A builder of foundry robots needs a sealed servo motor for one arm axis, with resolver, holding brake and purge-air connection. Spray, metal dust and heat get into ordinary motors there, and an arm must not drop when power fails. The robot builder buys by drawing and stocks spares, so motors must interchange without fitting work.

The motor drives a gearbox that already exists. The cabinet supplies inverter power, 24 V for the brake, a resolver input (7 V, 10 kHz) and a PTC input. The harness arrives from the gearbox side, along the top of the motor.

The maker has machining, sheet-metal, winding and assembly shops, and suppliers for all common castings, forgings, stampings, plastic and rubber mouldings, gears, heat treatment, plating, electronics and standard parts.

| Need | Target or limit |
|---|---|
| Volume | 1,500 a year |
| Continuous | 10 N·m at 3,000 rpm, 8 A |
| Peak | 30 N·m at 25 A; 4,500 rpm |
| Supply | three-phase, up to 400 V |
| Brake | holds 18 N·m unpowered; releases hot at 24 V less 10% |
| Behind the mounting face | 250 mm |
| From the shaft axis | 75 mm down, 110 mm up, 100 mm to each side |
| In front of the mounting face | 85 mm |
| Mass | 15 kg |
| Mounting | four M8 on a 145 mm circle; pilot bore 110 H7, 10 mm deep |
| Gear on the motor | module 1.5, 30 teeth, 20°, face 24 mm, its middle 46 mm in front of the mounting face |
| Harness | cables of 9 and 6.2 mm |
| Purge | 0.2 to 0.3 bar, 6 mm tube, G1/8 port |
| Surroundings | IP67, 40 °C, shocks of 10 g |
| Bearing life | 20,000 h at rated load |

The designer's answer:

Stations are in mm behind the mounting face.

**1. Loads at the pinion and the brake**
- Peak torque on the 22.5 mm pitch radius gives 30 / 0.0225 = 1,333 N along the teeth, or 1,420 N with the 20° pressure angle. It acts 46 mm in front of the mounting face.
- At rated torque this force is 473 N.
- A 10 g shock on a rotor of about 4 kg gives 400 N along the shaft.

**2. Layout: connectors above the brake, not behind it**
- From the front come pinion, seal, bearing, motor, bearing, brake and resolver. The brake and resolver can then be reached by removing the rear cover.
- Four connectors behind the resolver would need 20 mm for the sockets and 25 mm for plugs and cable turns: 220 + 45 = 265 mm against 250. They go into a raised compartment instead, 94 mm above the axis. Its front wall takes the harness.
- The body is an extruded frame between two castings. A single cast pot loses: 2° of core draft over the frame's 133 mm leaves 4.6 mm a side to bore away.
- Four M6 tie bolts clamp all three. At 4 kN each, friction holds about 4 × 4,000 × 0.15 × 0.06 = 144 N·m. One dowel at each joint clocks the castings.

**3. Torque from an 80 mm stack**
- The bore is 71.6 mm and the stack 79.8 mm long. Rated torque needs a shear of 10 / (0.0358 × π × 0.0716 × 0.0798) = 15.6 kPa, which suits a motor cooled only by its housing.
- Neodymium magnets give this. Ferrite, with about a third of the flux, would need some 240 mm of stack.
- Twelve slots and eight poles let each tooth carry one short coil. Three magnet layers, each turned 5°, cancel the 15° cogging.
- A coil has 36 turns of two 0.85 mm wires: 8 / 1.13 = 7 A/mm² at rated load.
- Back-EMF at 4,500 rpm is 10 × 471 / (3 × 8) = 196 V a phase, or 340 V between lines.
- A glass band holds the magnets. At top speed they load it to about 11 MPa.

**4. Heat and torque out of the stator**
- The aluminium frame is shrunk on with 0.2 mm nominal interference. Heating to 110 °C takes away 118 × 11.5e-6 × 90 = 0.12 mm, so about 0.08 mm remains to carry torque and heat.
- With both sizes at their loose limits, only 0.11 mm is there when cold, and the fit is lost when hot. A 3 × 3 key then takes the torque: 30 / 0.059 = 508 N. Nothing then stops the stack sliding back, so its diameter needs closer limits.
- Liners, T-shaped wedges and moulded end insulators separate the windings from the iron and from each other.
- A ring-shaped circuit board joins the 24 coil ends into three phases and a star. Three thermistors lie in resin between end turns.

**5. An overhung pinion on two bearings**
- The bearing centres are 125 mm apart, and the load hangs 60 mm in front. The front bearing takes 1,420 × 185 / 125 = 2,100 N at peak and 700 N at rated load.
- A 6206 at 700 N lasts (19.5 / 0.70)³ = 21,600 million turns, or 120,000 h at 3,000 rpm. It locates the rotor. A 6204 floats at the rear on a 90 N wave spring.
- The 42CrMo4 shaft is weakest in bending at the 23.4 mm relief behind the pinion: 1,420 × 34 / 1,258 = 38 MPa. Notches may triple that; in fatigue the steel stands some 350 MPa.
- The pinion is case-hardened 16MnCr5 on a key, a 0.02 mm tight seat and an M8 screw. Its flanks are not ground after hardening, so the teeth are thinned by 0.12 mm. That costs backlash and some noise.

**6. A brake that closes on springs and opens when hot**
- Each of six springs gives 31.3 N/mm × 4.2 mm = 131 N, about 790 N in all. Two linings with friction 0.4 and mean radius 34.5 mm hold 2 × 0.4 × 790 × 0.0345 = 21.8 N·m. Springs totalling 500 N would hold 13.8 N·m and fail. At the linings' upper friction of 0.45 the brake gives 24.5 N·m, so its parts must bear 25 N·m.
- At 120 °C and 21.6 V the 650-turn coil gives about 0.80 A, or 518 ampere-turns.
- The core's back is 7 mm thick and the armature 7.6 mm. At the groove's inner edge they offer 1,253 and 1,361 mm² to the flux.
- Estimated hot pull is 1,700 N at the new 0.2 mm gap and 1,140 N at 0.3 mm. At 0.4 mm no margin is left, so 0.3 mm is the wear limit.

**7. Joints, air and cables**
- O-rings seal the spigot, both frame ends, the cover and the gland plate. All but the spigot's are fluororubber; at over 100 °C that one must be too.
- Purge air enters beside the brake through a G1/8 brass adapter and an elbow. It reaches the windings through the window that also passes the stator leads.
- The harness enters through M16 and M12 glands at the compartment's front. It runs over the power connector and plugs in from the open rear.
- Phase and earth leads are 1.5 mm². Earth has its own screw on bare metal.

**8. How the pieces are made at 1,500 a year**
- Front shield, rear housing and cover: gravity die cast A356, with 1 to 2° of draft and machining stock on the seats. The rear housing's thick screw lugs need their own risers.
- Frame: extruded 6063 with bolt ways and keyway in the section, then sawn and bored.
- Laminations: stamped. At 228 a motor, a progressive die is justified.
- End insulators: injection moulded. Wedges: sawn from profile.
- Shaft, pinion, hub, core and spacers: turned. Teeth are hobbed and bearing seats ground.
- Flat brake plates, bearing plate and bracket: laser cut. Brake faces are ground.
- Bought: bearings, seals, magnets, wire, linings, resolver, connectors, glands, elbow, keys and most screws.

**9. Order of assembly**
1. Stack and wind the stator, solder the ring, impregnate, and lower it into the frame at 180 °C.
2. Build and balance the rotor. Fit it to the front shield with its clamped bearing, circlip and seal.
3. Guide the rotor into the stator on a fixture, because the magnets pull hard.
4. Add the rear housing, lead the connectors through its window, and tighten the tie bolts crosswise.
5. Close, gauge and test the brake on the bench. Screw it in through the slots in its end plate. Release it and slide in the hub.
6. Fit and time the resolver, then connectors and cover.
7. Fit elbow, pinion and spigot O-ring.

For service, the brake comes out from the rear as one unit. The resolver must then be timed again.

**10. Check against the brief**
- Volume: met by the chosen processes, at 6 motors a working day.
- 10 N·m at 8 A and 30 N·m at 25 A: estimated at 10.2 and 30.4 N·m hot; to be tested. Copper fills about 68% of each coil's space, a lot for needle winding, so winding needs a trial, and thinner wire or larger slots if it fails.
- 4,500 rpm on 400 V: met at 340 V back-EMF, or some 375 V with cold magnets; the torque left there is to be tested.
- Brake holding: met, 21.8 N·m new and 21.3 N·m at the wear limit, against 18. Hot release: to be tested.
- Behind the face: met, 220 of 250 mm.
- From the axis: met, 65 mm down, 94 mm up, 86 mm to the elbow's side (75, 110 and 100 allowed).
- In front: met, 73 of 85 mm to the screw head.
- Mass: met. The planning figure is 12 kg; the pieces add up to about 13.4 of 15 kg.
- Mounting, gear, harness, port and cabinet inputs: met, with holes on 145 mm, a 110 h7 spigot 8 mm long, 30 teeth of module 1.5 centred 46 mm out, glands for 9 and 6.5 mm, and G1/8.
- Spares: plugs and resolver zero are alike; the pinion's runout to the spigot still needs a limit.
- IP67 and purge: to be tested. The shaft seal's lip runs at 6.6 m/s with air pressure behind it, which is its hardest duty. Standard ones take about 0.2 bar at 3,000 rpm, and only from the oil side. Air from behind lifts the lip, so a seal rated for 0.3 bar must be added, with its lip facing the motor.
- 40 °C: to be tested. The housing is expected to reach 100 to 112 °C, hence the hot-surface label.
- 10 g: the shock puts about 16 MPa on the bearing plate, but its screws bend it more, across a 0.15 mm gap. That stress is to be worked out; the whole motor is to be tested.
- Bearing life: met for fatigue, 120,000 h against 20,000; grease life when hot is to be worked out from the maker's curves and tested.
- Weak spot: the tie bolts, set to 4 kN, tighten by nearly 5 kN as the aluminium grows. Pressure under their heads reaches about 9,000 / 38 = 237 MPa, above A356's yield, so the seats must be widened for washers and loss of preload must be checked.

design.py (build123d, millimetres) builds the pieces and their assembly, and ends with product, the parts list, where each made piece names the folder of its shop programs. Its other words: bodies: what moves as one, the first standing still; joins: how the copies of a body hold; joints: a tree, each at 0 in the pose drawn; after: joints that move first; stops: copies that meet at the end of a range; springs: their two ends; cables: drawn only; order: each copy with the way it comes from, and how far; show: about six seconds of the product at work; part_of: the larger machine; in_place: wound, tied or threaded where it sits; yearly: how many are made in a year; spec: the ratings, loads, sizes and flows of such a product; drives: what moves each axis; tolerances: datums, sizes and fits that matter, by piece. Part 1 of 3:

FILE: design.py
"""Sealed servo motor for one robot axis: 10 N m at 3000 rpm, with holding brake, resolver and purge-air port.

The motor's own frame has z along the shaft, from the mounting face toward the rear (the "station"), x to the
right as seen from the rear, and y up. Each piece is built on that axis, with z = 0 on its own seating face.
"""
import math
from collections import namedtuple
from functools import cache

from build123d import *


# ---- Ratings, with the winding hot
VOLTS, RATED_AMPS, PEAK_AMPS = 400, 8, 25
RATED_TORQUE, PEAK_TORQUE, RATED_RPM, PEAK_RPM = 10, 30, 3000, 4500
COIL_OHMS = 0.12  # cold; four coils make a phase

# ---- Outside
WIDTH = 130
HALF = WIDTH / 2
FLANGE_T, FRAME_END, TIE_SEAT, SEAM, LENGTH = 14, 147, 161, 192, 220  # stations
FLANGE_R, FLANGE_EDGE = 20, 1.5
FLANGE_PCD, FLANGE_HOLE, FLANGE_SPOT, FLANGE_SPOT_DEPTH = 145, 9, 20, 0.3  # flange for four M8 screws, 145 circle, 110 spigot
FLANGE_SPOT_R = 1  # the spot faces run out in this radius and leave no square edge
TIE_LUG, SCREW_LUG, LUG_R = 43, 37.5, 5  # the two edges of each flat
DIAGONAL, FRAME_DIAGONAL = 92, 90.5  # x + y on the corner reliefs; the frame's leave room for washers ISO 7089 M8 on the flange
BLEND = 3
TIE_AT, SIDE_SCREW_AT = (58, 37), (59, -30.5)  # both repeat each quarter turn, but the side screw not on the top
POCKET_SCREWS = [(33, 56), (-33, 69)]
TIE_HEAD, TIE_SOCKET, TIE_SPOT = (10, 6), (5, 3.3), 10.5  # head to ISO 4762 M6, and its seat
TIE_L, TIE_THREAD, TIE_SHANK = 160, 20, 5.35
COVER_SCREW_L, COVER_THREAD = 20, 14
NOTCH_R, POCKET_R = 5.5, 5  # round the tie bolts and the cover screws
BOX_FRONT, BOX_HALF, BOX_KNEE, BOX_TOP_HALF, BOX_TOP, BOX_EDGE = 151, 41, 73, 32.5, 94, 4  # the raised compartment
COVER_EDGE, COVER_TOP_EDGE, COVER_ROUND, COVER_SEAT = 15, 8, 2.5, 8.5
AIR_AT, AIR_SEAT, AIR_SPOT = 177.5, 63.5, 15
AIR_THREAD, AIR_PITCH, AIR_DRILL = 9.73, 0.907, 8.8  # G1/8 to ISO 228
ADAPTER_HEX, ADAPTER_HEX_L, ADAPTER_COLLAR, ADAPTER_TURN = 14, 7.5, 3, 25
AIR_RING = (10, 14, 1)  # sealing ring to DIN 7603
ADAPTER_THREAD_L, ADAPTER_TAP = 7.5, 8
ELBOW_AXIS, ELBOW_REACH, COLLAR_L = 5, 34, 2.2
ELBOW_THREAD, ELBOW_STUD = 6, 5
LABEL_Y, LABEL_WRAP, LABEL_FILM = (-22, 0), 9, 0.1

# ---- Castings and fits
DRAFT, CORE_DRAFT, CAST_FILLET = 1, 2, 2  # degrees; radius
STOCK, BORE_STOCK, SPOT_STOCK = 1, 1.5, 1  # cast on for machining
PLAY, REGISTER_PLAY, SHRINK_FIT = 0.04, 0.08, 0.05  # on diameter
STATOR_FIT = 0.2  # the frame is shrunk on at 180 C; at 110 C in service 0.08 is left, which holds 900 N m and passes the heat
STACK_BAND = (-0.055, 0.055)  # the limits of the laminations' outside diameter
JOURNAL_FIT, JOURNAL_BAND = 0.01, (-0.008, 0.001)  # over the bearings' bores, and the limits on that size: k5 to ISO 286
NIP = 0.15  # what a clamp stands off its seat when it touches its work
LEAD_IN, BREAK = 0.5, 0.3  # chamfers
PITCH = {3: 0.5, 4: 0.7, 5: 0.8, 6: 1, 8: 1.25, 12: 1.5, 16: 1.5}
CLEAR = {3: 3.4, 4: 4.5, 5: 5.5, 6: 6.6, 8: 9}
DRILL_POINT = 140

# ---- Front shield and frame
SPIGOT_D, SPIGOT_L = 110, 8  # h7 pilot for the gearbox
SPIGOT_GROOVE = (105.2, 4, -6)  # diameter, width, start; for an O-ring 105 x 3
SEAL = (28, 47, 7)  # shaft seal to DIN 3760
FRONT_BEARING, FRONT_BEARING_AT = (30, 62, 16), 6  # 6206
FRONT_BEARING_END = FRONT_BEARING_AT + FRONT_BEARING[2]
FRONT_HUB_END = FRONT_BEARING_END - NIP
SHIELD_WEB, SHIELD_WALL = 5, 6
PLATE_PCD, PLATE_BORE, PLATE_T, PLATE_SIDE, PLATE_THREAD = 78, 55, 3, 68, 10  # bearing plate
REGISTER, REGISTER_L = 122, 7  # at both ends of the frame
STATOR_SEAT, STATOR_STOP = 118, 117  # diameters
STATOR_KEY, KEY_ANGLE, KEY_INSET = (3, 3, 16, 1.8, 1.5), 285, 2  # DIN 6885, behind a tooth; it clocks the stack in the hot frame
KEY_PLAY = (0.1, 0.3)  # in the punched notch and in the extruded way
JOINT_CORD, JOINT_GROOVE = 2, (1.5, 2.65, 2.2)  # O-ring; groove's depth, width and land
FRAME_L, FRAME_CORE, FRAME_HOLE = FRAME_END - FLANGE_T, 115, 7  # extruded bore and bolt ways
DOWEL_D, DOWEL_L, DOWEL_OUT, DOWEL_AT = 4, 10, 4, SIDE_SCREW_AT  # ISO 2338; one in each end of the frame clocks its casting
DOWEL_PLAY, DOWEL_ROOM = 0.03, 1.5  # in the casting, and under each end

# ---- Stator: 12 slots, one coil a tooth
STACK_AT, SHEET, SHEETS = 42, 0.35, 228
STACK_L = SHEET * SHEETS
STATOR_BORE, SLOTS, FIRST_TOOTH = 71.6, 12, 15
TOOTH_W, TOOTH_TIP, SLOT_FLOOR, SLOT_MOUTH, SLOT_R = 10.5, 37.4, 52, 3, 0.6
PEG_R, PILOT_D = 55.5, 3
LINER_T, LINER_PLAY, LINER_LIP, LINER_OUT = 0.25, 0.05, 3.4, 3  # the lips reach past the teeth's tips
WEDGE_T, WEDGE_WEB = 0.6, 1.2  # its wings and its web
SADDLE_R, INSULATOR_H, INSULATOR_WALL, INSULATOR_DRAFT, CHEEK_H = 1.5, 12.5, 2, 0.6, 9
SADDLE_H = LINER_OUT + SADDLE_R  # the wire turns only beyond the liner's end
INSULATOR_IN, INSULATOR_OUT, INSULATOR_BASE = SLOT_FLOOR + 0.8, STATOR_SEAT / 2 - 1.2, 1.5
LINING = LINER_PLAY + LINER_T
COIL_SPAN, NEEDLE_GAP = (TOOTH_TIP + LINING + WEDGE_T + 2 * LINER_PLAY, 50.2), 2.4
COIL_LEAD, LEAD_D, LEAD_HOLE = (45.5, 4), 1.7, 2  # along and across the tooth
RING_OD, RING_ID, RING_T = 116, 75, 1.6  # connection ring
RING_POST, RING_PEG, RING_PEG_HOLE = 3.8, 1.9, 2.4  # it lies on four posts; its holes leave room for the moulding's scatter
RING_AT = STACK_AT + STACK_L + INSULATOR_H
PHASE_R, PHASE_ANGLES = 51, (105, 90, 75)  # where the leads U, V and W leave it
PTC_D, PTC_L, PTC_R, PTC_ANGLES = 3, 9.5, 40, (0, 30, 60)  # each lies along the V between two end turns, from that radius outward
PTC_RISE, PTC_BED = LINER_OUT + 2.4, 7.5  # above the stack: its axis where it bears on both coils, and the top of its resin
PTC_HOLE, PTC_HOLE_R = 2.4, 52  # for its two leads, in the connection ring

# ---- Rotor: 8 poles
ROTOR_D, CORE_D, CORE_BORE, CORE_L = 70, 62, 35, 80
POLES, LAYERS, MAGNET_T, MAGNET_ARC, MAGNET_SPACER = 8, 3, 3.5, 38, 1
MAGNET_L = (CORE_L - (LAYERS - 1) * MAGNET_SPACER) / LAYERS
SKEW = 360 / math.lcm(SLOTS, POLES) / LAYERS  # from layer to layer, which cancels the cogging
BALANCE_T = 4
SHAFT_END_D, SHAFT_END_L, PINION_AT, SEAL_TRACK_END = 24, 45, -12, 2
PINION_M, PINION_Z, PINION_FACE, PINION_HUB, PINION_L = 1.5, 30, 24, 40, 46
PINION_FIT, PINION_BACKLASH = 0.02, 0.12  # it goes on warm
PINION_KEY, HUB_KEY = (8, 7, 32, 4, 3.3), (5, 5, 16, 3, 2.3)  # DIN 6885: width, height, length, depth in shaft and hub
END_WASHER, PINION_THREAD = (32, 7), 20
FRONT_CIRCLIP = (28.6, 1.5, 5, 3.5, 2, 4.2)  # DIN 471 for 30: groove, thickness, lug, back, plier hole, gap
HUB_CIRCLIP = (16.2, 1, 3.8, 2.3, 1.7, 3.3)  # DIN 471 for 17
RELIEF = (2, 0.3)  # width and depth of a grinding relief
BACKLASH = 0.08

# ---- Rear housing and cover
REAR_BEARING, REAR_BEARING_AT = (20, 47, 14), 132  # 6204
WAVE = (46.6, 39.2, 0.6, 2.2)  # outside, inside, sheet, working height
WAVE_SHIM = (37, 46.9, 0.5)  # DIN 988, between the spring and the aluminium
WEB = (146, 151)  # stations of the wall between stator and brake
ROOM_R, RIM, BOX_FLOOR, COVER_WALL = 58, 6, 156, 4
LEAD_WINDOW = (35, 56, 34)  # lower edge, outer radius and width: the stator's plugs pass through it
COVER_GROOVE = (2.8, 2.7, 1.5)  # distance from the room, width, depth
GLAND_Y, GLAND_WINDOW, GLAND_PLATE, GLAND_R, GLAND_SCREW_X = 78, (38, 15), (67, 24, 6), 4, 27.5
GLAND_SEAL, GLAND_CORD, GLAND_GROOVE = (44, 20, 6), 1.5, (2, 1.15)  # O-ring's path and cord; groove's width and depth
GLAND_THREAD, GLAND_THREAD_L = 9, 6
GLANDS = {16: (-11.5, 18, 21, 9), 12: (14, 14, 19, 6.5)}  # thread: x, spanner, height, cable
EARTH_AT, EARTH_TOP, EARTH_SPOT, EARTH_THREAD = (18.5, 64), 166, 10.5, 10
BOSS_TOP, BOSS_D = 166, 10

# ---- Brake
BRAKE_AT, BRAKE_D, BRAKE_PCD, BRAKE_BORE, BRAKE_PILOT, FIELD_SPIGOT = 152, 102, 92, 30, 36, 3
FIELD_L, COIL_GROOVE, AIR_GAP = 19, (28.5, 41, 12), 0.2  # groove: radii and depth; the back under it carries the poles' flux
COIL_SKIN, POTTING_SUNK = 0.5, 0.5  # resin beside and over the coil, and how far it stays below the poles
MOUNT_ANGLES, BOLT_ANGLES = (0, 120, 240), (60, 180, 300)
SPRINGS, SPRING_PCD, SPRING_POCKET = 6, 44, 8.5
SPRING_D, SPRING_WIRE, SPRING_COILS, SPRING_FITTED, SPRING_FREE = 8, 1.5, 6, 17, 21.2  # 130 N each
ARMATURE_T, DISC_T, END_PLATE_T, END_PLATE_D, END_PLATE_BORE = 7.6, 6, 4.6, 104, 50
DISC_D, LINING_ID, LINING_T = 80, 58, 1
SPACER_D, SPACER_PILOT, SPACER_SPIGOT = 10, 7, 2
HUB_M, HUB_Z, HUB_FACE, HUB_L, HUB_COLLAR, HUB_BORE = 2, 18, 7, 18, 27, 17
BRAKE_LEAD_Z, BRAKE_LEAD_HOLE, BRAKE_LEAD_ANGLE = 11, 5, 72
ARMATURE_AT = BRAKE_AT + FIELD_L + AIR_GAP
DISC_AT = ARMATURE_AT + ARMATURE_T
END_PLATE_AT = DISC_AT + DISC_T
CARRIER_AT = END_PLATE_AT + END_PLATE_T
HUB_CLEAR = 1.2  # from armature to teeth: room for wear, heat and the sizes of eight pieces
HUB_AT = DISC_AT + HUB_CLEAR + HUB_FACE - HUB_L

# ---- Resolver and connectors
RESOLVER_D, RESOLVER_L, RESOLVER_STEP, RESOLVER_ROTOR, RESOLVER_BORE = 52, 19, 9, 30, 13  # size 21
RESOLVER_KEY = (3, 3, 10, 1.8, 1.4)  # DIN 6885
CARRIER_T, CARRIER_BOSS, CARRIER_H, CARRIER_FLOOR = 6, 72, 8, 1
CARRIER_BORE, CARRIER_SPIGOT, CARRIER_NOTCH = 45, 2, 10  # the notches clear the brake bolts' heads
RESOLVER_AT = CARRIER_AT + CARRIER_FLOOR
CLAMP_PCD, CLAMP_D, CLAMP_T, CLAMP_ANGLES = 60, 11, 2, (30, 150, 270)
TAIL_THREAD, TAIL_PITCH, TAIL_END, CENTRE_HOLE = 12, 1, 214.5, 4
TAB_WASHER, TAB_SLOT = (17, 25, 1, 3, 4.5), (4, 4.3, 12)  # MB1: ring, tabs, sheet, tabs' width, inner tab's radius; its slot's width, floor and length
BRACKET_T, BRACKET_SCREWS, BRACKET_SHELF, SHELF_END = 2, [(-10, 43), (10, 43)], 55, 175
BRACKET_FOOT, BRACKET_TOP, CUT_OUT_PLAY = CARRIER_BOSS / 2 + 2, 86, 0.4
BRACKET_AT = CARRIER_AT + CARRIER_T
Plug = namedtuple("Plug", "place mouth width height length columns rows pitch angle")  # mouth: its station; all face the rear
POWER_PLUG = Plug((-5.5, 62), 191, 31, 10, 20, 4, 1, 7.5, 0)
EAR_MOUTH = BRACKET_AT + BRACKET_T + 4
SIGNAL_PLUG = Plug((20, 80.2), EAR_MOUTH, 10, 7, 14, 3, 2, 3, 0)
BRAKE_PLUG = Plug((17.5, 70.7), EAR_MOUTH, 7, 4.5, 14, 2, 1, 3, 90)
PTC_PLUG = Plug((24.7, 71.2), EAR_MOUTH, 6, 4, 14, 2, 1, 2.5, 90)
EAR_PLUGS = (SIGNAL_PLUG, BRAKE_PLUG, PTC_PLUG)
CLIP_HOLE, CLIP_PITCH, BARB = 4, 18, 0.5  # the power connector's two clips, and what all barbs stand out
LUG_T, LUG_L, LUG_ANGLE, LOCK_WASHER = 0.8, 14.5, 165, (4.1, 7, 1.2)  # earth lug

UP = (Align.CENTER, Align.CENTER, Align.MIN)
DOWN = (Align.CENTER, Align.CENTER, Align.MAX)


# ---------------------------------------------------------------- geometry helpers
def polar(r, angle):
    return r * math.cos(math.radians(angle)), r * math.sin(math.radians(angle))


def turn(point, angle):
    """A point (x, y, ...) turned about the axis."""
    c, s = polar(1, angle)
    return (point[0] * c - point[1] * s, point[0] * s + point[1] * c, *point[2:])


def quarters(points, which=range(4)):
    return [turn(p, 90 * k) for k in which for p in points]


def slope(depth, angle=DRAFT):
    return depth * math.tan(math.radians(angle))


def rounded(corners, inset=0):
    """The face inside corners (x, y, radius) that run anticlockwise, moved in by inset."""
    arcs = []
    for before, (x, y, r), after in zip(corners[-1:] + corners[:-1], corners, corners[1:] + corners[:1]):
        a, b = (Vector(x, y) - Vector(*before[:2])).normalized(), (Vector(*after[:2]) - Vector(x, y)).normalized()
        side = math.copysign(1, a.cross(b).Z)
        left_a, left_b = Vector(-a.Y, a.X), Vector(-b.Y, b.X)
        centre = Vector(x, y) + (left_a + left_b) * ((side * r if r else inset) / (1 + a.dot(b)))
        reach = inset - side * r if r else 0
        arcs.append([centre + way * reach for way in (left_a, (left_a + left_b).normalized(), left_b)])
    edges = []
    for arc, following in zip(arcs, arcs[1:] + arcs[:1]):
        if (arc[0] - arc[2]).length > 1e-6:
            edges.append(Edge.make_three_point_arc(*arc))
        if (arc[2] - following[0]).length > 1e-6:
            edges.append(Edge.make_line(arc[2], following[0]))
    return Face(Wire(edges))


def drafted(corners, z0, z1, inset=0, angle=DRAFT):
    """A prism on those corners that stands on z0 and narrows toward z1."""
    ends = [(z0, inset), (z1, inset + slope(abs(z1 - z0), angle))]
    return Solid.make_loft([rounded(corners, i).outer_wire().moved(Pos(0, 0, z)) for z, i in ends], ruled=True)


def cone(d, z0, z1, angle=CORE_DRAFT):
    """A round boss or core, d across at z0, that narrows toward z1."""
    return Solid.make_cone(d / 2, d / 2 - slope(abs(z1 - z0), angle), abs(z1 - z0), Plane((0, 0, z0), z_dir=(0, 0, z1 - z0)))


def broken(corners):
    """A half section (r, z); a corner given as (r, z, size) is chamfered."""
    points = []
    for before, corner, after in zip(corners[-1:] + corners[:-1], corners, corners[1:] + corners[:1]):
        here = Vector(*corner[:2])
        cut = [here + (Vector(*other[:2]) - here).normalized() * corner[2] for other in (before, after)] if len(corner) > 2 else [here]
        points += [(round(p.X, 4), round(p.Y, 4)) for p in cut]
    return list(dict.fromkeys(points))


def revolved(section):
    with BuildPart() as body:
        with BuildSketch(Plane.XZ):
            Polygon(*broken(section), align=None)
        revolve(axis=Axis.Z)
    return body.part


def ring_section(bore, outside, length, edge=LEAD_IN):
    return [(bore / 2, 0, edge), (outside / 2, 0, edge), (outside / 2, length, edge), (bore / 2, length, edge)]


def groove(outside, floor, start, width, lip=0):
    """The half section of a groove in a round of that outside diameter; lip: the chamfer on both its edges."""
    flank = [(floor / 2, 0), (outside / 2 - lip, 0), (outside / 2 + lip, 2 * lip)] if lip else [(floor / 2, 0), (outside / 2 + 1, 0)]
    return [(r, start - back) for r, back in flank] + [(r, start + width + back) for r, back in flank[::-1]]


def tap_drill(size):
    return round(size - PITCH[size] + 0.01, 1)


def drill_depth(size, depth):
    return depth + 3 * PITCH[size]


def tapped(size, depth):
    """A blind tapped hole from z = 0 down: thread, then the rest of the drilled hole and its point."""
    r, deep = tap_drill(size) / 2, drill_depth(size, depth)
    return revolved([(0, 0), (size / 2, 0), (size / 2, -depth), (r, -depth), (r, -deep), (0, -deep - slope(r, 90 - DRILL_POINT / 2))])


def mouth(d, size=BREAK):
    """The chamfer at the mouth of a hole that goes down from z = 0."""
    return cone(d + 2 * size, 0, -2 * size, 45)


def edge_break(corners, z, way, inset=0):
    """What a chamfer takes off the outline of a face at z; the piece lies that way along z."""
    reach = z + way * 2 * BREAK
    return drafted(corners, reach, z - way, inset - 2, 0) - drafted(corners, reach, z - way, inset - BREAK, 45)


def dowel_hole(d, depth):
    """A reamed blind hole from z = 0 down, with room under the pin."""
    floor = -depth - DOWEL_ROOM
    return revolved([(0, 0), (d / 2 + BREAK, 0), (d / 2, -BREAK), (d / 2, floor), (0, floor - slope(d / 2, 30))])


def half_tooth(module, teeth, r, thin):
    """Half the angle that an involute tooth takes at radius r."""
    pitch_r, pressure = module * teeth / 2, math.radians(20)
    roll = math.acos(min(pitch_r * math.cos(pressure) / r, 1))
    return math.degrees((math.pi * module / 2 - thin) / (2 * pitch_r) + math.tan(pressure) - pressure - math.tan(roll) + roll)


def gear(module, teeth, backlash):
    """Spur teeth of 20 degrees, with the first one on +x."""
    pitch_r = module * teeth / 2
    root, tip = pitch_r - 1.25 * module, pitch_r + module
    foot = root + 0.45 * module
    flank = [(r, half_tooth(module, teeth, r, backlash)) for r in (foot + (tip - foot) * k / 5 for k in range(6))]
    heel = flank[0][1] + math.degrees(0.25 * module / root)
    flank = [(root, heel), (root + 0.15 * module, 0.3 * heel + 0.7 * flank[0][1]), *flank]
    with BuildSketch() as outline:
        with BuildLine():
            for middle in (360 * k / teeth for k in range(teeth)):
                Spline(*[polar(r, middle - a) for r, a in flank])
                CenterArc((0, 0), tip, middle - flank[-1][1], 2 * flank[-1][1])
                Spline(*[polar(r, middle + a) for r, a in flank])
                CenterArc((0, 0), root, middle + heel, 360 / teeth - 2 * heel)
        make_face()
    return outline.sketch


# ---------------------------------------------------------------- outlines of the body
TIES = quarters([TIE_AT])
COVER_SCREWS = quarters([SIDE_SCREW_AT], (0, 2, 3)) + POCKET_SCREWS
FLANGE_HOLES = [polar(FLANGE_PCD / 2, 45 + 90 * k) for k in range(4)]
PLATE_SCREWS = [polar(PLATE_PCD / 2, 45 + 90 * k) for k in range(4)]
MOUNT_SCREWS, BRAKE_BOLTS, CARRIER_SCREWS = ([polar(BRAKE_PCD / 2, a) for a in angles] for angles in (MOUNT_ANGLES, BOLT_ANGLES, CLAMP_ANGLES))
GLAND_SCREWS = [(-GLAND_SCREW_X, GLAND_Y), (GLAND_SCREW_X, GLAND_Y)]
CLAMPS = [polar(CLAMP_PCD / 2, a) for a in CLAMP_ANGLES]
SPRING_SEATS = [polar(SPRING_PCD / 2, 360 * k / SPRINGS) for k in range(SPRINGS)]

FLANGE = quarters([(HALF, HALF, FLANGE_R)])
LUG = [(DIAGONAL - SCREW_LUG, -SCREW_LUG, BLEND), (HALF, -SCREW_LUG, LUG_R)]
BODY, FRAME_BODY = (quarters([(diagonal - SCREW_LUG, -SCREW_LUG, BLEND), LUG[1], (HALF, TIE_LUG, LUG_R), (diagonal - TIE_LUG, TIE_LUG, BLEND)])
                    for diagonal in (DIAGONAL, FRAME_DIAGONAL))
TIE_X, TIE_Y = TIE_AT[0] - NOTCH_R, TIE_AT[1] - NOTCH_R
TIE_NOTCH = [(HALF, TIE_Y, COVER_ROUND), (TIE_X, TIE_Y, NOTCH_R), (TIE_X, DIAGONAL - TIE_X, LUG_R)]
BOX_SIDE = [(BOX_HALF, DIAGONAL - BOX_HALF, BLEND), (BOX_HALF, BOX_KNEE, NOTCH_R), (BOX_TOP_HALF, BOX_TOP, LUG_R)]
BOX = BOX_SIDE + [(-x, y, r) for x, y, r in reversed(BOX_SIDE)]
TOP_TIE_POCKET = [(-BOX_HALF, TIE_AT[0] + NOTCH_R, 1.5), (-TIE_Y, TIE_AT[0] + NOTCH_R, NOTCH_R), *quarters(TIE_NOTCH[1:], [1])]
LOWER_BODY = quarters(LUG + TIE_NOTCH, (2, 3, 0))
REAR_BODY = LOWER_BODY + BOX[:-1] + TOP_TIE_POCKET
SEAM_INSET = slope(SEAM - TIE_SEAT)


@cache
def room_outline():
    """The mouth of the rear housing and of the cover: brake room and compartment, less the screw bosses."""
    with BuildSketch() as room:
        Circle(ROOM_R)
        add(rounded([(BOX_HALF, 0, 0), *[(x, y, 0) for x, y, _ in BOX[1:-1]], (-BOX_HALF, 0, 0)], RIM))
        with Locations(*TIES):
            Circle(NOTCH_R + RIM + 0.5, mode=Mode.SUBTRACT)
        with Locations(*COVER_SCREWS):
            Circle(POCKET_R + COVER_WALL + 1, mode=Mode.SUBTRACT)
        fillet(room.vertices(), 5)
    return room.sketch.face()


def seal_path(extra=0):
    return room_outline().outer_wire().offset_2d(COVER_GROOVE[0] + extra)


def gland_seal_path(extra=0):
    length, height, radius = GLAND_SEAL
    return rounded([(a * length / 2, GLAND_Y + b * height / 2, radius) for a, b in ((1, -1), (1, 1), (-1, 1), (-1, -1))], -extra).outer_wire()


def key_slot(floor, mouth_r, width, radius):
    """The corners of a slot for the stator's key, from its floor to past its mouth."""
    near, far = sorted((floor, mouth_r))
    return [turn((r, side * width / 2, radius * (r == floor)), KEY_ANGLE) for r, side in ((near, -1), (far, -1), (far, 1), (near, 1))]


# ---------------------------------------------------------------- front shield
SPIGOT_R, REGISTER_R, JOINT_FLOOR = SPIGOT_D / 2 - 0.01, (REGISTER - REGISTER_PLAY) / 2, REGISTER - 2 * JOINT_GROOVE[0]
SHIELD_REAR = [(REGISTER_R, FLANGE_T + REGISTER_L, 0.8), (REGISTER_R, FLANGE_T)]
SHIELD_FRONT = [(SPIGOT_R, -SPIGOT_L, 0.8), (SPIGOT_R, 0)]
SEAL_FLOOR = -SPIGOT_L + SEAL[2] + 0.5
SEAL_BORE = [(SEAL[1] / 2, -SPIGOT_L, 0.8), (SEAL[1] / 2, SEAL_FLOOR), (21, SEAL_FLOOR)]
FRONT_BEARING_BORE = [(FRONT_BEARING[1] / 2, FRONT_HUB_END, LEAD_IN), (FRONT_BEARING[1] / 2, FRONT_BEARING_AT),
                      (PLATE_BORE / 2, FRONT_BEARING_AT), (PLATE_BORE / 2, 2.5), (21, 2.5)]
FRONT_JOINT = (2 * REGISTER_R, JOINT_FLOOR, FLANGE_T + JOINT_GROOVE[2], JOINT_GROOVE[1])
SPIGOT_JOINT = (2 * SPIGOT_R, SPIGOT_GROOVE[0], SPIGOT_GROOVE[2], SPIGOT_GROOVE[1], BREAK)
SEAL_BOSS, SPIGOT_RECESS = SEAL[1] + 2 * SHIELD_WALL + 1, SPIGOT_D - 2 * SHIELD_WALL  # as cast, at their widest
BOSS_RIM, RECESS_RIM = SEAL_BOSS / 2 - slope(SPIGOT_L - STOCK, CORE_DRAFT), SPIGOT_RECESS / 2 - slope(STOCK, CORE_DRAFT)  # radii in the turned face
FLANGE_INSET = slope(STOCK)  # the draft between the parting and the mounting face
SPOT_CUT = FLANGE_SPOT + 2 * (FLANGE_SPOT_R - math.sqrt(FLANGE_SPOT_R ** 2 - (FLANGE_SPOT_R - FLANGE_SPOT_DEPTH) ** 2))  # what the cutter sweeps


@cache
def shield_casting():
    """Parted at the mounting face."""
    hub_d, rim_d = FRONT_BEARING[1] + 2 * SHIELD_WALL, REGISTER - 2 * SHIELD_WALL
    front, rear = -SPIGOT_L - STOCK, FLANGE_T + REGISTER_L + STOCK
    with BuildPart() as casting:
        add(drafted(FLANGE, -STOCK, FLANGE_T))
        fillet(casting.faces().sort_by(Axis.Z)[-1].edges(), FLANGE_EDGE)
        add(drafted(FLANGE, FLANGE_T, FLANGE_T + STOCK, 2 * FLANGE_EDGE, 10))
        add(cone(SPIGOT_D + 2 * BORE_STOCK, -STOCK, front))
        add(cone(REGISTER + 2 * BORE_STOCK, FLANGE_T, rear))
        add(cone(SPIGOT_RECESS, front, -STOCK), mode=Mode.SUBTRACT)  # recess inside the spigot
        add(cone(SEAL_BOSS, -STOCK, front))  # seal boss
        add(cone(rim_d, rear, SHIELD_WEB), mode=Mode.SUBTRACT)
        with BuildSketch(Plane.XY.offset(SHIELD_WEB)) as hub:  # bearing hub with four screw bosses
            Circle(hub_d / 2 + 0.5)
            with Locations(*PLATE_SCREWS):
                Circle(BOSS_D / 2 + 0.5)
            fillet(hub.vertices(), BLEND)
        extrude(amount=FRONT_HUB_END + STOCK - SHIELD_WEB, taper=CORE_DRAFT)
        floors = [f for f in casting.faces().filter_by(Plane.XY) if min(abs(f.center().Z - z) for z in (SHIELD_WEB, -STOCK)) < 0.01]
        fillet([e for f in floors if f.bounding_box().size.X < SPIGOT_D for e in f.edges()], 2.5)
        add(cone(FRONT_BEARING[1] - 2 * BORE_STOCK, FRONT_HUB_END + STOCK, FRONT_BEARING_AT + STOCK), mode=Mode.SUBTRACT)
        add(cone(2 * SEAL_BORE[-1][0] - 2 * BORE_STOCK, FRONT_BEARING_AT + STOCK, -STOCK), mode=Mode.SUBTRACT)
        add(cone(SEAL[1] - 2 * BORE_STOCK, front, -STOCK), mode=Mode.SUBTRACT)
    return casting.part


def make_front_shield():
    far, top = WIDTH, FRONT_HUB_END + 5
    with BuildPart() as spot_face:
        Cylinder(SPOT_CUT / 2, 2 * FLANGE_SPOT_R, align=UP)
        fillet(spot_face.edges().sort_by(Axis.Z)[0], FLANGE_SPOT_R)
    with BuildPart() as shield:
        add(shield_casting())
        inner = SHIELD_REAR[0][0] - 10
        add(revolved([(0, FRONT_HUB_END), (inner, FRONT_HUB_END), (inner, SHIELD_REAR[0][1]), *SHIELD_REAR, (far, FLANGE_T), (far, top), (0, top)]), mode=Mode.SUBTRACT)
        add(revolved([(0, -SPIGOT_L), *SHIELD_FRONT, (far, 0), (far, -top), (0, -top)]), mode=Mode.SUBTRACT)
        add(revolved([(0, -top), (inner, -top), (inner, -SPIGOT_L), *SEAL_BORE, *FRONT_BEARING_BORE[::-1], (inner, FRONT_HUB_END), (inner, top), (0, top)]), mode=Mode.SUBTRACT)
        add(revolved(groove(*SPIGOT_JOINT)), mode=Mode.SUBTRACT)
        add(revolved(groove(*FRONT_JOINT)), mode=Mode.SUBTRACT)
        add(edge_break(FLANGE, 0, 1, FLANGE_INSET), mode=Mode.SUBTRACT)  # round the mounting face
        with Locations((0, 0, -SPIGOT_L)):  # both rims of the recess
            add(revolved([(BOSS_RIM - LEAD_IN, 0), (RECESS_RIM + LEAD_IN, 0), (RECESS_RIM - LEAD_IN, 2 * LEAD_IN), (BOSS_RIM + LEAD_IN, 2 * LEAD_IN)]), mode=Mode.SUBTRACT)
        with Locations(*[(x, y, FLANGE_T - FLANGE_SPOT_DEPTH) for x, y in FLANGE_HOLES]):
            add(spot_face.part, mode=Mode.SUBTRACT)
            Hole(FLANGE_HOLE / 2)
            add(mouth(FLANGE_HOLE), mode=Mode.SUBTRACT)
        with Locations(Pos(0, 0, FLANGE_T)):
            with Locations(*TIES):
                Hole(6 / 2)
            with Locations(DOWEL_AT):
                add(dowel_hole(DOWEL_D + DOWEL_PLAY, DOWEL_OUT), mode=Mode.SUBTRACT)
        for places, d in ((FLANGE_HOLES, FLANGE_HOLE), (TIES, 6)):  # the holes' mouths in the mounting face
            with Locations(*[Location((x, y, 0), (180, 0, 0)) for x, y in places]):
                add(mouth(d), mode=Mode.SUBTRACT)
        with Locations(*[(x, y, FRONT_HUB_END) for x, y in PLATE_SCREWS]):
            add(tapped(4, PLATE_THREAD), mode=Mode.SUBTRACT)
    return shield.part


# ---------------------------------------------------------------- frame
FRAME_LAND, FRAME_STOP = REGISTER_L + 1, STACK_AT - FLANGE_T
FRAME_REAR = [(REGISTER / 2, FRAME_L, 1), (REGISTER / 2, FRAME_L - FRAME_LAND), (STATOR_SEAT / 2, FRAME_L - FRAME_LAND, 1),
              (STATOR_SEAT / 2, FRAME_STOP), (STATOR_STOP / 2, FRAME_STOP)]
FRAME_FRONT = [(REGISTER / 2, 0, 1), (REGISTER / 2, FRAME_LAND), (STATOR_STOP / 2, FRAME_LAND, LEAD_IN), (STATOR_STOP / 2, FRAME_LAND + 2)]


def frame_profile():
    """As extruded. The keyway is shallower than the registers, so their sealing lands stay whole."""
    with BuildSketch() as profile:
        add(rounded(FRAME_BODY))
        Circle(FRAME_CORE / 2, mode=Mode.SUBTRACT)
        add(rounded(key_slot(STATOR_SEAT / 2 + STATOR_KEY[4], FRAME_CORE / 2 - 1, STATOR_KEY[0] + KEY_PLAY[1], 0.5)), mode=Mode.SUBTRACT)
        with Locations(*TIES):
            Circle(FRAME_HOLE / 2, mode=Mode.SUBTRACT)
    return profile.sketch.face()


def make_frame():
    with BuildPart() as frame:
        add(frame_profile())
        extrude(amount=FRAME_L, dir=(0, 0, 1))
        add(revolved([(0, FRAME_L + 1), (HALF, FRAME_L + 1), (HALF, FRAME_L), *FRAME_REAR, *FRAME_FRONT[-2::-1], (HALF, 0), (HALF, -1), (0, -1)]), mode=Mode.SUBTRACT)
        add([edge_break(FRAME_BODY, 0, 1), edge_break(FRAME_BODY, FRAME_L, -1)], mode=Mode.SUBTRACT)
        with Locations(Location((*DOWEL_AT, 0), (180, 0, 0)), (*DOWEL_AT, FRAME_L)):
            add(dowel_hole(DOWEL_D, DOWEL_L - DOWEL_OUT), mode=Mode.SUBTRACT)
    return frame.part


def tie_section(thread_d):
    (head, high), shank = TIE_HEAD, TIE_SHANK / 2
    run_out = [(thread_d / 2, TIE_THREAD - TIE_L), (shank, TIE_THREAD - TIE_L)] if thread_d > TIE_SHANK else []
    return [(0, -TIE_L), (thread_d / 2, -TIE_L, 0.6), *run_out, (shank, 0, 0.3), (head / 2, 0, 0.2), (head / 2, high, 0.6), (0, high)]


def make_tie_bolt():
    """Longer than stock screws; the thread is rolled up from a shank at its pitch diameter."""
    with BuildPart() as bolt:
        add(revolved(tie_section(6)))
        with BuildSketch(Plane.XY.offset(TIE_HEAD[1])):
            RegularPolygon(TIE_SOCKET[0] / 2, 6, major_radius=False)
        extrude(amount=-TIE_SOCKET[1], mode=Mode.SUBTRACT)
    return bolt.part


# ---------------------------------------------------------------- rear housing
def rear(station):
    """A station in the rear housing's own coordinates."""
    return station - FRAME_END


HOUSING_PARTING = rear(TIE_SEAT) + SPOT_STOCK
HOUSING_FRONT = [(REGISTER_R, -REGISTER_L, 0.8), (REGISTER_R, 0)]
REAR_HUB_END, WAVE_SEAT = rear(REAR_BEARING_AT) - 1, rear(REAR_BEARING_AT) + REAR_BEARING[2] + WAVE[3] + WAVE_SHIM[2]
REAR_BEARING_BORE = [(REAR_BEARING[1] / 2, REAR_HUB_END, LEAD_IN), (REAR_BEARING[1] / 2, WAVE_SEAT), (BRAKE_PILOT / 2, WAVE_SEAT), (BRAKE_PILOT / 2, rear(BRAKE_AT) + 2)]
REAR_JOINT = (2 * REGISTER_R, JOINT_FLOOR, -JOINT_GROOVE[2] - JOINT_GROOVE[1], JOINT_GROOVE[1])
BRAKE_SEAT = BRAKE_D + 1
MOUNT_BOSS_END, REAR_HUB_D = 1 - REGISTER_L, REAR_BEARING[1] + 2 * SHIELD_WALL + 1
BOX_FACE_FROM = HALF + 0.6  # the gland face is milled above this height


@cache
def housing_room():
    """What the rear half of the die forms inside."""
    top = rear(SEAM) + STOCK
    with BuildPart() as room:
        add(room_outline().moved(Pos(0, 0, top)))
        extrude(amount=rear(WEB[1]) - top, taper=1.5)
        with BuildSketch(Plane.YZ):  # the compartment's front wall
            Polygon((ROOM_R - 1, 0), (WIDTH, 0), (WIDTH, rear(BOX_FLOOR)), (ROOM_R + 1, rear(BOX_FLOOR)), align=None)
        extrude(amount=HALF, both=True, mode=Mode.SUBTRACT)
        fillet(room.faces().sort_by(Axis.Z)[0].edges(), CAST_FILLET)
        add(cone(BRAKE_D, rear(WEB[1]), rear(BRAKE_AT) + STOCK, 10), mode=Mode.SUBTRACT)  # brake seat
        for (x, y), station in zip([*GLAND_SCREWS, EARTH_AT], (BOSS_TOP, BOSS_TOP, EARTH_TOP + SPOT_STOCK)):
            with BuildSketch(Plane.XY):
                SlotCenterPoint((x + math.copysign(6, x), y), (x, y), BOSS_D + 1)
            extrude(amount=rear(station), taper=CORE_DRAFT, mode=Mode.SUBTRACT)
    return room.part


def winding_room():
    """The recess inside the register, between the bearing hub and the bosses for the brake's screws."""
    floor = rear(WEB[0])
    with BuildPart() as room:
        add(cone(2 * LEAD_WINDOW[1] + 1, -REGISTER_L - STOCK, floor))
        add(cone(REAR_HUB_D, floor, REAR_HUB_END), mode=Mode.SUBTRACT)
        with BuildSketch(Plane.XY.offset(floor)):
            for angle in MOUNT_ANGLES:
                SlotCenterPoint(polar(LEAD_WINDOW[1], angle), polar(BRAKE_PCD / 2, angle), BOSS_D + 1)
        extrude(amount=MOUNT_BOSS_END - floor, taper=CORE_DRAFT, mode=Mode.SUBTRACT)
        fillet(room.faces().sort_by(Axis.Z)[-1].edges(), CAST_FILLET)
    return room.part


@cache
def housing_casting():
    """Parted at the tie bolts' seats."""
    box = [(BOX_HALF, HALF - 2 * BOX_EDGE - 1, LUG_R), *BOX[1:-1], (-BOX_HALF, HALF - 2 * BOX_EDGE - 1, LUG_R)]
    tip = -REGISTER_L - STOCK
    with BuildPart() as casting:
        add(drafted(box, HOUSING_PARTING, rear(BOX_FRONT) - STOCK))
        fillet(casting.faces().sort_by(Axis.Z)[0].edges(), BOX_EDGE)
        add(drafted(BODY, HOUSING_PARTING, -STOCK))
        add(drafted(REAR_BODY, HOUSING_PARTING, rear(SEAM) + STOCK))
        add(cone(REGISTER + 2 * BORE_STOCK, -STOCK, tip))
        add(winding_room(), mode=Mode.SUBTRACT)
        add(cone(REAR_HUB_D, rear(WEB[0]), REAR_HUB_END - STOCK))  # bearing hub
        add(housing_room(), mode=Mode.SUBTRACT)
        add(cone(REAR_BEARING[1] - 2 * BORE_STOCK, REAR_HUB_END - STOCK, WAVE_SEAT - STOCK), mode=Mode.SUBTRACT)
        add(cone(BRAKE_PILOT - 2 * BORE_STOCK, WAVE_SEAT - STOCK, rear(BRAKE_AT) + STOCK), mode=Mode.SUBTRACT)
        low, high, wide = LEAD_WINDOW
        with BuildSketch(Plane.XY.offset(rear(WEB[0]) - CAST_FILLET)) as window:  # way for the leads and the purge air
            Circle(high)
            with Locations((0, low)):
                Rectangle(wide, high, align=(Align.CENTER, Align.MIN), mode=Mode.INTERSECT)
            fillet(window.vertices(), BLEND)
        extrude(amount=BRAKE_AT + STOCK - WEB[0] + CAST_FILLET, taper=1.5, mode=Mode.SUBTRACT)
        with BuildSketch(Plane.XY.offset(rear(BOX_FRONT) - STOCK)):  # harness window
            with Locations((0, GLAND_Y)):
                RectangleRounded(*GLAND_WINDOW, GLAND_R)
        extrude(amount=BOX_FLOOR - BOX_FRONT + STOCK, taper=1.5, mode=Mode.SUBTRACT)
    return casting.part


def make_rear_housing():
    far, low = WIDTH, REAR_HUB_END - 5
    with BuildPart() as housing:
        add(housing_casting())
        inner = REGISTER_R - 20
        add(revolved([(0, REAR_HUB_END), (inner, REAR_HUB_END), (inner, -REGISTER_L), *HOUSING_FRONT, (far, 0), (far, low), (0, low)]), mode=Mode.SUBTRACT)
        add(revolved([(0, low), (inner, low), (inner, REAR_HUB_END), *REAR_BEARING_BORE, (0, REAR_BEARING_BORE[-1][1])]), mode=Mode.SUBTRACT)
        add(revolved(groove(*REAR_JOINT)), mode=Mode.SUBTRACT)
        with Locations((0, BOX_FACE_FROM, rear(BOX_FRONT))):  # gland face
            Box(WIDTH, WIDTH, 2 * STOCK, align=(Align.CENTER, Align.MIN, Align.MAX), mode=Mode.SUBTRACT)
        with BuildSketch(Plane.XY.offset(rear(BOX_FRONT))):  # groove for the gland plate's O-ring
            add(Face(gland_seal_path(GLAND_GROOVE[0] / 2), [gland_seal_path(-GLAND_GROOVE[0] / 2)]))
        extrude(amount=GLAND_GROOVE[1], dir=(0, 0, 1), mode=Mode.SUBTRACT)
        with Locations(*[Location((x, y, rear(BOX_FRONT)), (180, 0, 0)) for x, y in GLAND_SCREWS]):
            add(tapped(4, GLAND_THREAD), mode=Mode.SUBTRACT)
        with Locations(Location((*DOWEL_AT, 0), (180, 0, 0))):
            add(dowel_hole(DOWEL_D + DOWEL_PLAY, DOWEL_OUT), mode=Mode.SUBTRACT)
        split(bisect_by=Plane.XY.offset(rear(SEAM)), keep=Keep.BOTTOM)
        with BuildSketch(Plane.XY.offset(rear(SEAM))):  # groove for the cover's O-ring
            add(Face(seal_path(COVER_GROOVE[1] / 2), [seal_path(-COVER_GROOVE[1] / 2)]))
        extrude(amount=COVER_GROOVE[2], dir=(0, 0, -1), mode=Mode.SUBTRACT)
        with Locations((0, 0, rear(BRAKE_AT))):
            Cylinder(BRAKE_SEAT / 2, 2 * STOCK, align=UP, mode=Mode.SUBTRACT)
            add(mouth(BRAKE_PILOT, LEAD_IN), mode=Mode.SUBTRACT)
            with Locations(*MOUNT_SCREWS):
                Cylinder(5 / 2, 20, align=DOWN, mode=Mode.SUBTRACT)
        with Locations(*[(x, y, rear(TIE_SEAT)) for x, y in TIES]):
            Cylinder(TIE_SPOT / 2, 2 * SPOT_STOCK, align=UP, mode=Mode.SUBTRACT)
            Cylinder(CLEAR[6] / 2, 20, align=DOWN, mode=Mode.SUBTRACT)
        with Locations(*[(x, y, rear(SEAM)) for x, y in COVER_SCREWS]):
            add(tapped(5, COVER_THREAD), mode=Mode.SUBTRACT)
        with Locations((*EARTH_AT, rear(EARTH_TOP))):  # bare seat for the earth lug
            Cylinder(EARTH_SPOT / 2, 2 * STOCK, align=UP, mode=Mode.SUBTRACT)
            add(tapped(4, EARTH_THREAD), mode=Mode.SUBTRACT)
        with Locations(Location((AIR_SEAT, 0, rear(AIR_AT)), (0, 90, 0))):
            Cylinder(AIR_SPOT / 2, 5, align=UP, mode=Mode.SUBTRACT)
            Cylinder(AIR_THREAD / 2, 12, align=DOWN, mode=Mode.SUBTRACT)
    return housing.part


# ---------------------------------------------------------------- rear cover
COVER_H = LENGTH - SEAM
SEAT_OPENINGS = [(0, -90), (180, 90), (270, 180), (0,), (180,)]  # the ways in which each screw's milled seat runs out
SEAT_RUNS = [(screw, tuple(a + b for a, b in zip(screw, polar(3 * POCKET_R, angle)))) for screw, angles in zip(COVER_SCREWS, SEAT_OPENINGS) for angle in angles]


def cover_slab(grow=0):
    """The cover's envelope: sides, top and underside with their large edge radii."""
    foot, crown = SEAM_INSET, SEAM_INSET + slope(COVER_H + STOCK)
    with BuildPart() as slab:
        for plane, high, radius, mode in ((Plane.XZ, HALF, COVER_EDGE, Mode.ADD), (Plane.YZ, BOX_TOP, COVER_TOP_EDGE, Mode.INTERSECT)):
            with BuildSketch(plane):
                add(rounded([(foot - HALF, -STOCK, 0), (high - foot, -STOCK, 0), (high - crown, COVER_H, radius), (crown - HALF, COVER_H, COVER_EDGE)], -grow))
            extrude(amount=WIDTH, both=True, mode=mode)
    return slab.part


@cache
def cover_room():
    with BuildPart() as room:
        add(room_outline().moved(Pos(0, 0, -STOCK)))
        extrude(amount=COVER_H + STOCK - COVER_WALL, taper=CORE_DRAFT)
        fillet(room.faces().sort_by(Axis.Z)[-1].edges(), BLEND + 1)
    return room.part

@cache
def cover_casting():
    """Parted at the seal face."""
    out, seat = HALF + 10, COVER_SEAT + SPOT_STOCK
    screw_x, screw_y = SIDE_SCREW_AT[0] - POCKET_R, SIDE_SCREW_AT[1] + POCKET_R
    flat = [(screw_x, screw_x - DIAGONAL, LUG_R), (screw_x, screw_y, POCKET_R), (out, screw_y, 0), (out, TIE_Y, 0), *TIE_NOTCH[1:]]
    (right_x, right_y), (left_x, left_y) = POCKET_SCREWS
    lean = (BOX_HALF - BOX_TOP_HALF) / (BOX_TOP - BOX_KNEE)
    peak, nose = (BOX_TOP_HALF - 10 * lean, BOX_TOP + 10), BOX_HALF - (left_y + POCKET_R - BOX_KNEE) * lean
    right = [(DIAGONAL - right_y + POCKET_R, right_y - POCKET_R, COVER_ROUND + 1), (right_x - POCKET_R, right_y - POCKET_R, POCKET_R),
             (right_x - POCKET_R, right_y + POCKET_R, POCKET_R), (BOX_HALF, right_y + POCKET_R, COVER_ROUND + 1), BOX[1], (*peak, 0)]
    left = [(-peak[0], peak[1], 0), (-nose, left_y + POCKET_R, COVER_ROUND + 1), (left_x + POCKET_R, left_y + POCKET_R, POCKET_R),
            (left_x + POCKET_R, left_y - POCKET_R, POCKET_R), (-BOX_HALF, left_y - POCKET_R, COVER_ROUND + 1), BOX[-1]]
    with BuildPart() as casting:
        add(cover_slab())
        add(drafted(quarters(flat, (2, 3, 0)) + right + left, -STOCK, COVER_H + 1, SEAM_INSET), mode=Mode.INTERSECT)
        bottom = casting.faces().sort_by(Axis.Z)[0]
        fillet([e for e in casting.edges() if e not in bottom.edges() and creased(casting.part, e)], COVER_ROUND)
        add(drafted(LOWER_BODY + BOX, -STOCK, seat, SEAM_INSET))  # the lugs under the screw heads
        add(cover_room(), mode=Mode.SUBTRACT)
    return casting.part


def creased(part, edge):
    """Whether the two faces at an edge meet at an angle."""
    a, b = (face.normal_at(edge @ 0.5) for face in part.faces() if edge in face.edges())
    return a.dot(b) < 0.95


def make_rear_cover():
    with BuildPart() as cover:
        add(cover_casting())
        split(bisect_by=Plane.XY, keep=Keep.TOP)
        with BuildSketch(Plane.XY.offset(COVER_SEAT)):
            for screw, outside in SEAT_RUNS:
                SlotCenterPoint(outside, screw, 2 * POCKET_R)
        extrude(amount=2 * SPOT_STOCK, mode=Mode.SUBTRACT)
        with Locations(*[(x, y, COVER_SEAT) for x, y in COVER_SCREWS]):
            Hole(CLEAR[5] / 2, 2 * COVER_SEAT)
    return cover.part


# ---------------------------------------------------------------- stator
HALF_SLOT = 180 / SLOTS
TEETH = [FIRST_TOOTH + 2 * HALF_SLOT * k for k in range(SLOTS)]
PEGS = [polar(PEG_R, 45 + 90 * k) for k in range(4)]
STATOR_D = STATOR_SEAT + STATOR_FIT
KEY_NOTCH = key_slot(STATOR_SEAT / 2 - STATOR_KEY[3], STATOR_SEAT / 2 + 0.6, STATOR_KEY[0] + KEY_PLAY[0], 0.2)


def slot_side(lip, inset=0):
    """One side of a slot that lies on +x: the end of the tooth's tip, its root, and the slot's floor."""
    along, across = TOOTH_TIP + inset, TOOTH_W / 2 + inset
    floor = (SLOT_FLOOR - inset - polar(across, HALF_SLOT)[1]) / polar(1, HALF_SLOT)[0]
    corners = [(along, TOOTH_W / 2 + lip, 0), (along, across, SLOT_R - inset), (floor, across, SLOT_R - inset)]
    return [turn(corner, -HALF_SLOT) for corner in corners]


def both_sides(side):
    return side + [(x, -y, r) for x, y, r in reversed(side)]


def slot_corners():
    lip = slope(TOOTH_TIP, HALF_SLOT) - SLOT_MOUTH / 2 / polar(1, HALF_SLOT)[0] - TOOTH_W / 2
    return both_sides([(STATOR_BORE / 2 - 2, -SLOT_MOUTH / 2, 0), *slot_side(lip)])


def make_lamination():
    with BuildPart() as sheet:
        with BuildSketch():
            Circle(STATOR_D / 2)
            Circle(STATOR_BORE / 2, mode=Mode.SUBTRACT)
            with PolarLocations(0, SLOTS, FIRST_TOOTH + HALF_SLOT):
                add(rounded(slot_corners()), mode=Mode.SUBTRACT)
            with Locations(*PEGS):
                Circle(PILOT_D / 2, mode=Mode.SUBTRACT)
            add(rounded(KEY_NOTCH), mode=Mode.SUBTRACT)
        extrude(amount=SHEET)
    return sheet.part


LINER_L = STACK_L + 2 * LINER_OUT


def make_slot_liner():
    with BuildPart() as liner:
        with BuildSketch():
            add(rounded(both_sides(slot_side(LINER_LIP, LINER_PLAY)) + both_sides(slot_side(LINER_LIP, LINING))[::-1]))
        extrude(amount=LINER_L)
    return liner.part


def wedge_corners():
    """A T in the slot on +x: its wings overlap the liner's lips, and its web parts the two phases."""
    under, tip, end = TOOTH_TIP + LINING + LINER_PLAY, TOOTH_W / 2 + SLOT_R, SLOT_FLOOR - LINING - 2 * LINER_PLAY
    cos, sin = polar(1, HALF_SLOT)
    root = (under + WEDGE_T - WEDGE_WEB / 2 * sin) / cos
    wing = [turn((along, tip, 0.2), -HALF_SLOT) for along in (under, under + WEDGE_T)]
    return [(under / cos, 0, 0), *both_sides([*wing, (root, -WEDGE_WEB / 2, 0.4), (end, -WEDGE_WEB / 2, 0.4)])]


def make_slot_wedge():
    with BuildPart() as wedge:
        with BuildSketch():
            add(rounded(wedge_corners()))
        extrude(amount=LINER_L)
    return wedge.part


def on_tooth(near, far, half, radius, height):
    """A drafted block across the tooth on +x."""
    return drafted([(near, -half, radius), (far, -half, radius), (far, half, radius), (near, half, radius)], 0, height, 0, INSULATOR_DRAFT)


@cache
def saddle_pockets():
    """They core the saddles out from the stack's side."""
    with BuildPart() as pockets:
        with PolarLocations(0, SLOTS, FIRST_TOOTH):
            add(on_tooth(COIL_SPAN[0], INSULATOR_IN, TOOTH_W / 2 - INSULATOR_WALL, 1, SADDLE_H - INSULATOR_WALL))
    return pockets.part


def make_end_insulator():
    """A saddle and a cheek on each tooth, a wall round the end turns, and pegs for the stack and the connection ring."""
    with BuildPart() as saddle:
        add(on_tooth(TOOTH_TIP - 0.5, INSULATOR_IN + 1, TOOTH_W / 2, 0, SADDLE_H))
        fillet(saddle.edges().filter_by(Axis.X).group_by(Axis.Z)[-1], SADDLE_R)
        add(on_tooth(STATOR_BORE / 2 + 0.2, TOOTH_TIP, TOOTH_W / 2 + 2.3, 0.5, CHEEK_H))
        add(on_tooth(TOOTH_TIP - 0.5, COIL_SPAN[0], TOOTH_W / 2, 0, CHEEK_H))  # keeps the wire off the wedges' way
    with BuildPart() as insulator:
        lean, wall = slope(INSULATOR_H, INSULATOR_DRAFT), INSULATOR_IN + INSULATOR_WALL
        add(revolved([(INSULATOR_IN, 0), (INSULATOR_OUT, 0), (INSULATOR_OUT - lean, INSULATOR_BASE), (wall, INSULATOR_BASE), (wall - lean, INSULATOR_H), (INSULATOR_IN + lean, INSULATOR_H)]))
        with PolarLocations(0, SLOTS, FIRST_TOOTH):
            add(saddle.part)
        with Locations(*PEGS):
            add(cone(RING_POST, 0, INSULATOR_H, INSULATOR_DRAFT))
            add(cone(RING_PEG, INSULATOR_H, INSULATOR_H + RING_T + 1, DRAFT))
            add(cone(PILOT_D - 0.2, 0, -PILOT_D, DRAFT))
        add(saddle_pockets(), mode=Mode.SUBTRACT)
    return insulator.part


@cache
def make_coil():
    """36 turns of two 0.85 wires, needle-wound round the tooth on +x, with both ends standing up through the connection ring."""
    inside = TOOTH_W / 2 + LINING
    with BuildPart() as coil:
        for along in COIL_SPAN:
            build = slope(along, HALF_SLOT) - NEEDLE_GAP / 2 - inside
            with BuildSketch(Plane.YZ.offset(along)):
                with Locations((0, STACK_L / 2)):
                    RectangleRounded(2 * (inside + build), STACK_L + 2 * (SADDLE_H + build), SADDLE_R + build)
        loft(ruled=True)
        with BuildSketch(Plane.YZ):
            with Locations((0, STACK_L / 2)):
                RectangleRounded(2 * inside, STACK_L + 2 * SADDLE_H, SADDLE_R)
        extrude(amount=HALF, mode=Mode.SUBTRACT)
        with Locations(*[(COIL_LEAD[0], side * COIL_LEAD[1], STACK_L + 2 * SADDLE_H) for side in (-1, 1)]):
            Cylinder(LEAD_D / 2, INSULATOR_H + RING_T + 1 - 2 * SADDLE_H, align=UP)
    return coil.part


COIL_ENDS = [[turn((COIL_LEAD[0], side * COIL_LEAD[1]), tooth) for side in (-1, 1)] for tooth in TEETH]  # start, finish
PHASE_PADS = [polar(PHASE_R, angle) for angle in PHASE_ANGLES]
PTC_HOLES = [polar(PTC_HOLE_R, angle) for angle in PTC_ANGLES]


def make_connection_ring():
    with BuildPart() as board:
        with BuildSketch():
            Circle(RING_OD / 2)
            Circle(RING_ID / 2, mode=Mode.SUBTRACT)
            for places, d in (([p for ends in COIL_ENDS for p in ends] + PHASE_PADS, LEAD_HOLE), (PEGS, RING_PEG_HOLE), (PTC_HOLES, PTC_HOLE)):
                with Locations(*places):
                    Circle(d / 2, mode=Mode.SUBTRACT)
        extrude(amount=RING_T)
    return board.part


def make_thermistor():
    with BuildPart() as pill:
        Cylinder(PTC_D / 2, PTC_L, align=UP)
        fillet(pill.faces().sort_by(Axis.Z)[0].edges(), 1)
    return pill.part


IN_END_TURNS = Location((PTC_R, 0, PTC_RISE), (0, 90, 0))


def make_thermistor_bed():
    """Heat-conducting resin that fills the V over a thermistor; z = 0 is the stack's rear face."""
    with BuildPart() as bed:
        with Locations((PTC_R, 0, PTC_BED)):
            Box(PTC_L, 3 * PTC_D, PTC_BED - PTC_RISE - 0.5, align=(Align.MIN, Align.CENTER, Align.MAX))
        with Locations(*[Location((0, 0, -STACK_L), (0, 0, side * HALF_SLOT)) for side in (-1, 1)]):
            add(make_coil(), mode=Mode.SUBTRACT)
        with Locations(IN_END_TURNS):
            add(make_thermistor(), mode=Mode.SUBTRACT)
    return bed.part


# ---------------------------------------------------------------- rotor
CORE_AT, BALANCE_AT = STACK_AT, (STACK_AT - BALANCE_T, STACK_AT + CORE_L)
SHAFT_TIP = PINION_AT - SHAFT_END_L
RESOLVER_END = RESOLVER_AT + RESOLVER_L
NUT_AT, THREAD_AT = RESOLVER_END + TAB_WASHER[2], RESOLVER_END - 1
PINION_KEY_AT, HUB_KEY_AT, RESOLVER_KEY_AT = PINION_AT - SHAFT_END_L / 2, HUB_AT + HUB_L / 2, RESOLVER_AT + RELIEF[0] + 1 + RESOLVER_KEY[2] / 2
# Width, length, depth, diameter and middle of the keyways to DIN 6885, and of the slot for the tab washer.
KEYWAYS = [(key[0], key[2], key[3], d, middle) for key, d, middle in
           ((PINION_KEY, SHAFT_END_D, PINION_KEY_AT), (HUB_KEY, HUB_BORE, HUB_KEY_AT), (RESOLVER_KEY, RESOLVER_BORE, RESOLVER_KEY_AT))]
KEYWAYS.append((TAB_SLOT[0], TAB_SLOT[2], TAIL_THREAD / 2 - TAB_SLOT[1], TAIL_THREAD, THREAD_AT - RELIEF[0] / 2 + TAB_SLOT[2] / 2))
CIRCLIPS = [(FRONT_BEARING[0], FRONT_CIRCLIP[0], FRONT_BEARING_AT - FRONT_CIRCLIP[1] - 0.1, FRONT_CIRCLIP[1] + 0.1),
            (HUB_BORE, HUB_CIRCLIP[0], HUB_AT + HUB_L, HUB_CIRCLIP[1] + 0.1)]
# The shaft's steps: diameter, from, to, lead-in on its outer end, and whether it is ground.
DRIVE_STEPS = [(SHAFT_END_D + PINION_FIT, SHAFT_TIP, PINION_AT, 1, True),
               (SEAL[0], PINION_AT, SEAL_TRACK_END, LEAD_IN, True),
               (FRONT_BEARING[0] + JOURNAL_FIT, SEAL_TRACK_END, FRONT_BEARING_END, 0.3, True),
               (38, FRONT_BEARING_END, BALANCE_AT[0], 0.3, False)]
TAIL_STEPS = [(TAIL_THREAD, TAIL_END, THREAD_AT - RELIEF[0], 0.8, False),
              (RESOLVER_BORE - 0.02, THREAD_AT - RELIEF[0], RESOLVER_AT, 0.2, True),
              (HUB_BORE - 0.02, RESOLVER_AT, HUB_AT, 0.3, True),
              (REAR_BEARING[0] + JOURNAL_FIT - 0.4, HUB_AT, REAR_BEARING_AT + REAR_BEARING[2] + 1, 0.2, False),
              (REAR_BEARING[0] + JOURNAL_FIT, REAR_BEARING_AT + REAR_BEARING[2] + 1, REAR_BEARING_AT, 0.2, True),
              (26, REAR_BEARING_AT, BALANCE_AT[1] + BALANCE_T + 1, 0.3, False),
              (CORE_BORE + SHRINK_FIT, BALANCE_AT[1] + BALANCE_T + 1, BALANCE_AT[0], 0.8, True)]
# Diameter, floor, start and width of the reliefs at ground shoulders and behind the thread.
SHAFT_RELIEFS = [(d, round(d) - 2 * RELIEF[1], end if end < start else end - RELIEF[0], RELIEF[0]) for d, start, end, _, ground in DRIVE_STEPS + TAIL_STEPS if ground]
SHAFT_RELIEFS.append((TAIL_THREAD, TAIL_THREAD - 1.5, THREAD_AT - RELIEF[0], RELIEF[0]))


def stepped(steps, stock=0):
    """The corners of those steps, from the shaft's end inward, with stock on what is ground."""
    return [corner for d, start, end, lead, ground in steps for corner in ((d / 2 + stock * ground, start, lead + stock * ground), (d / 2 + stock * ground, end))]
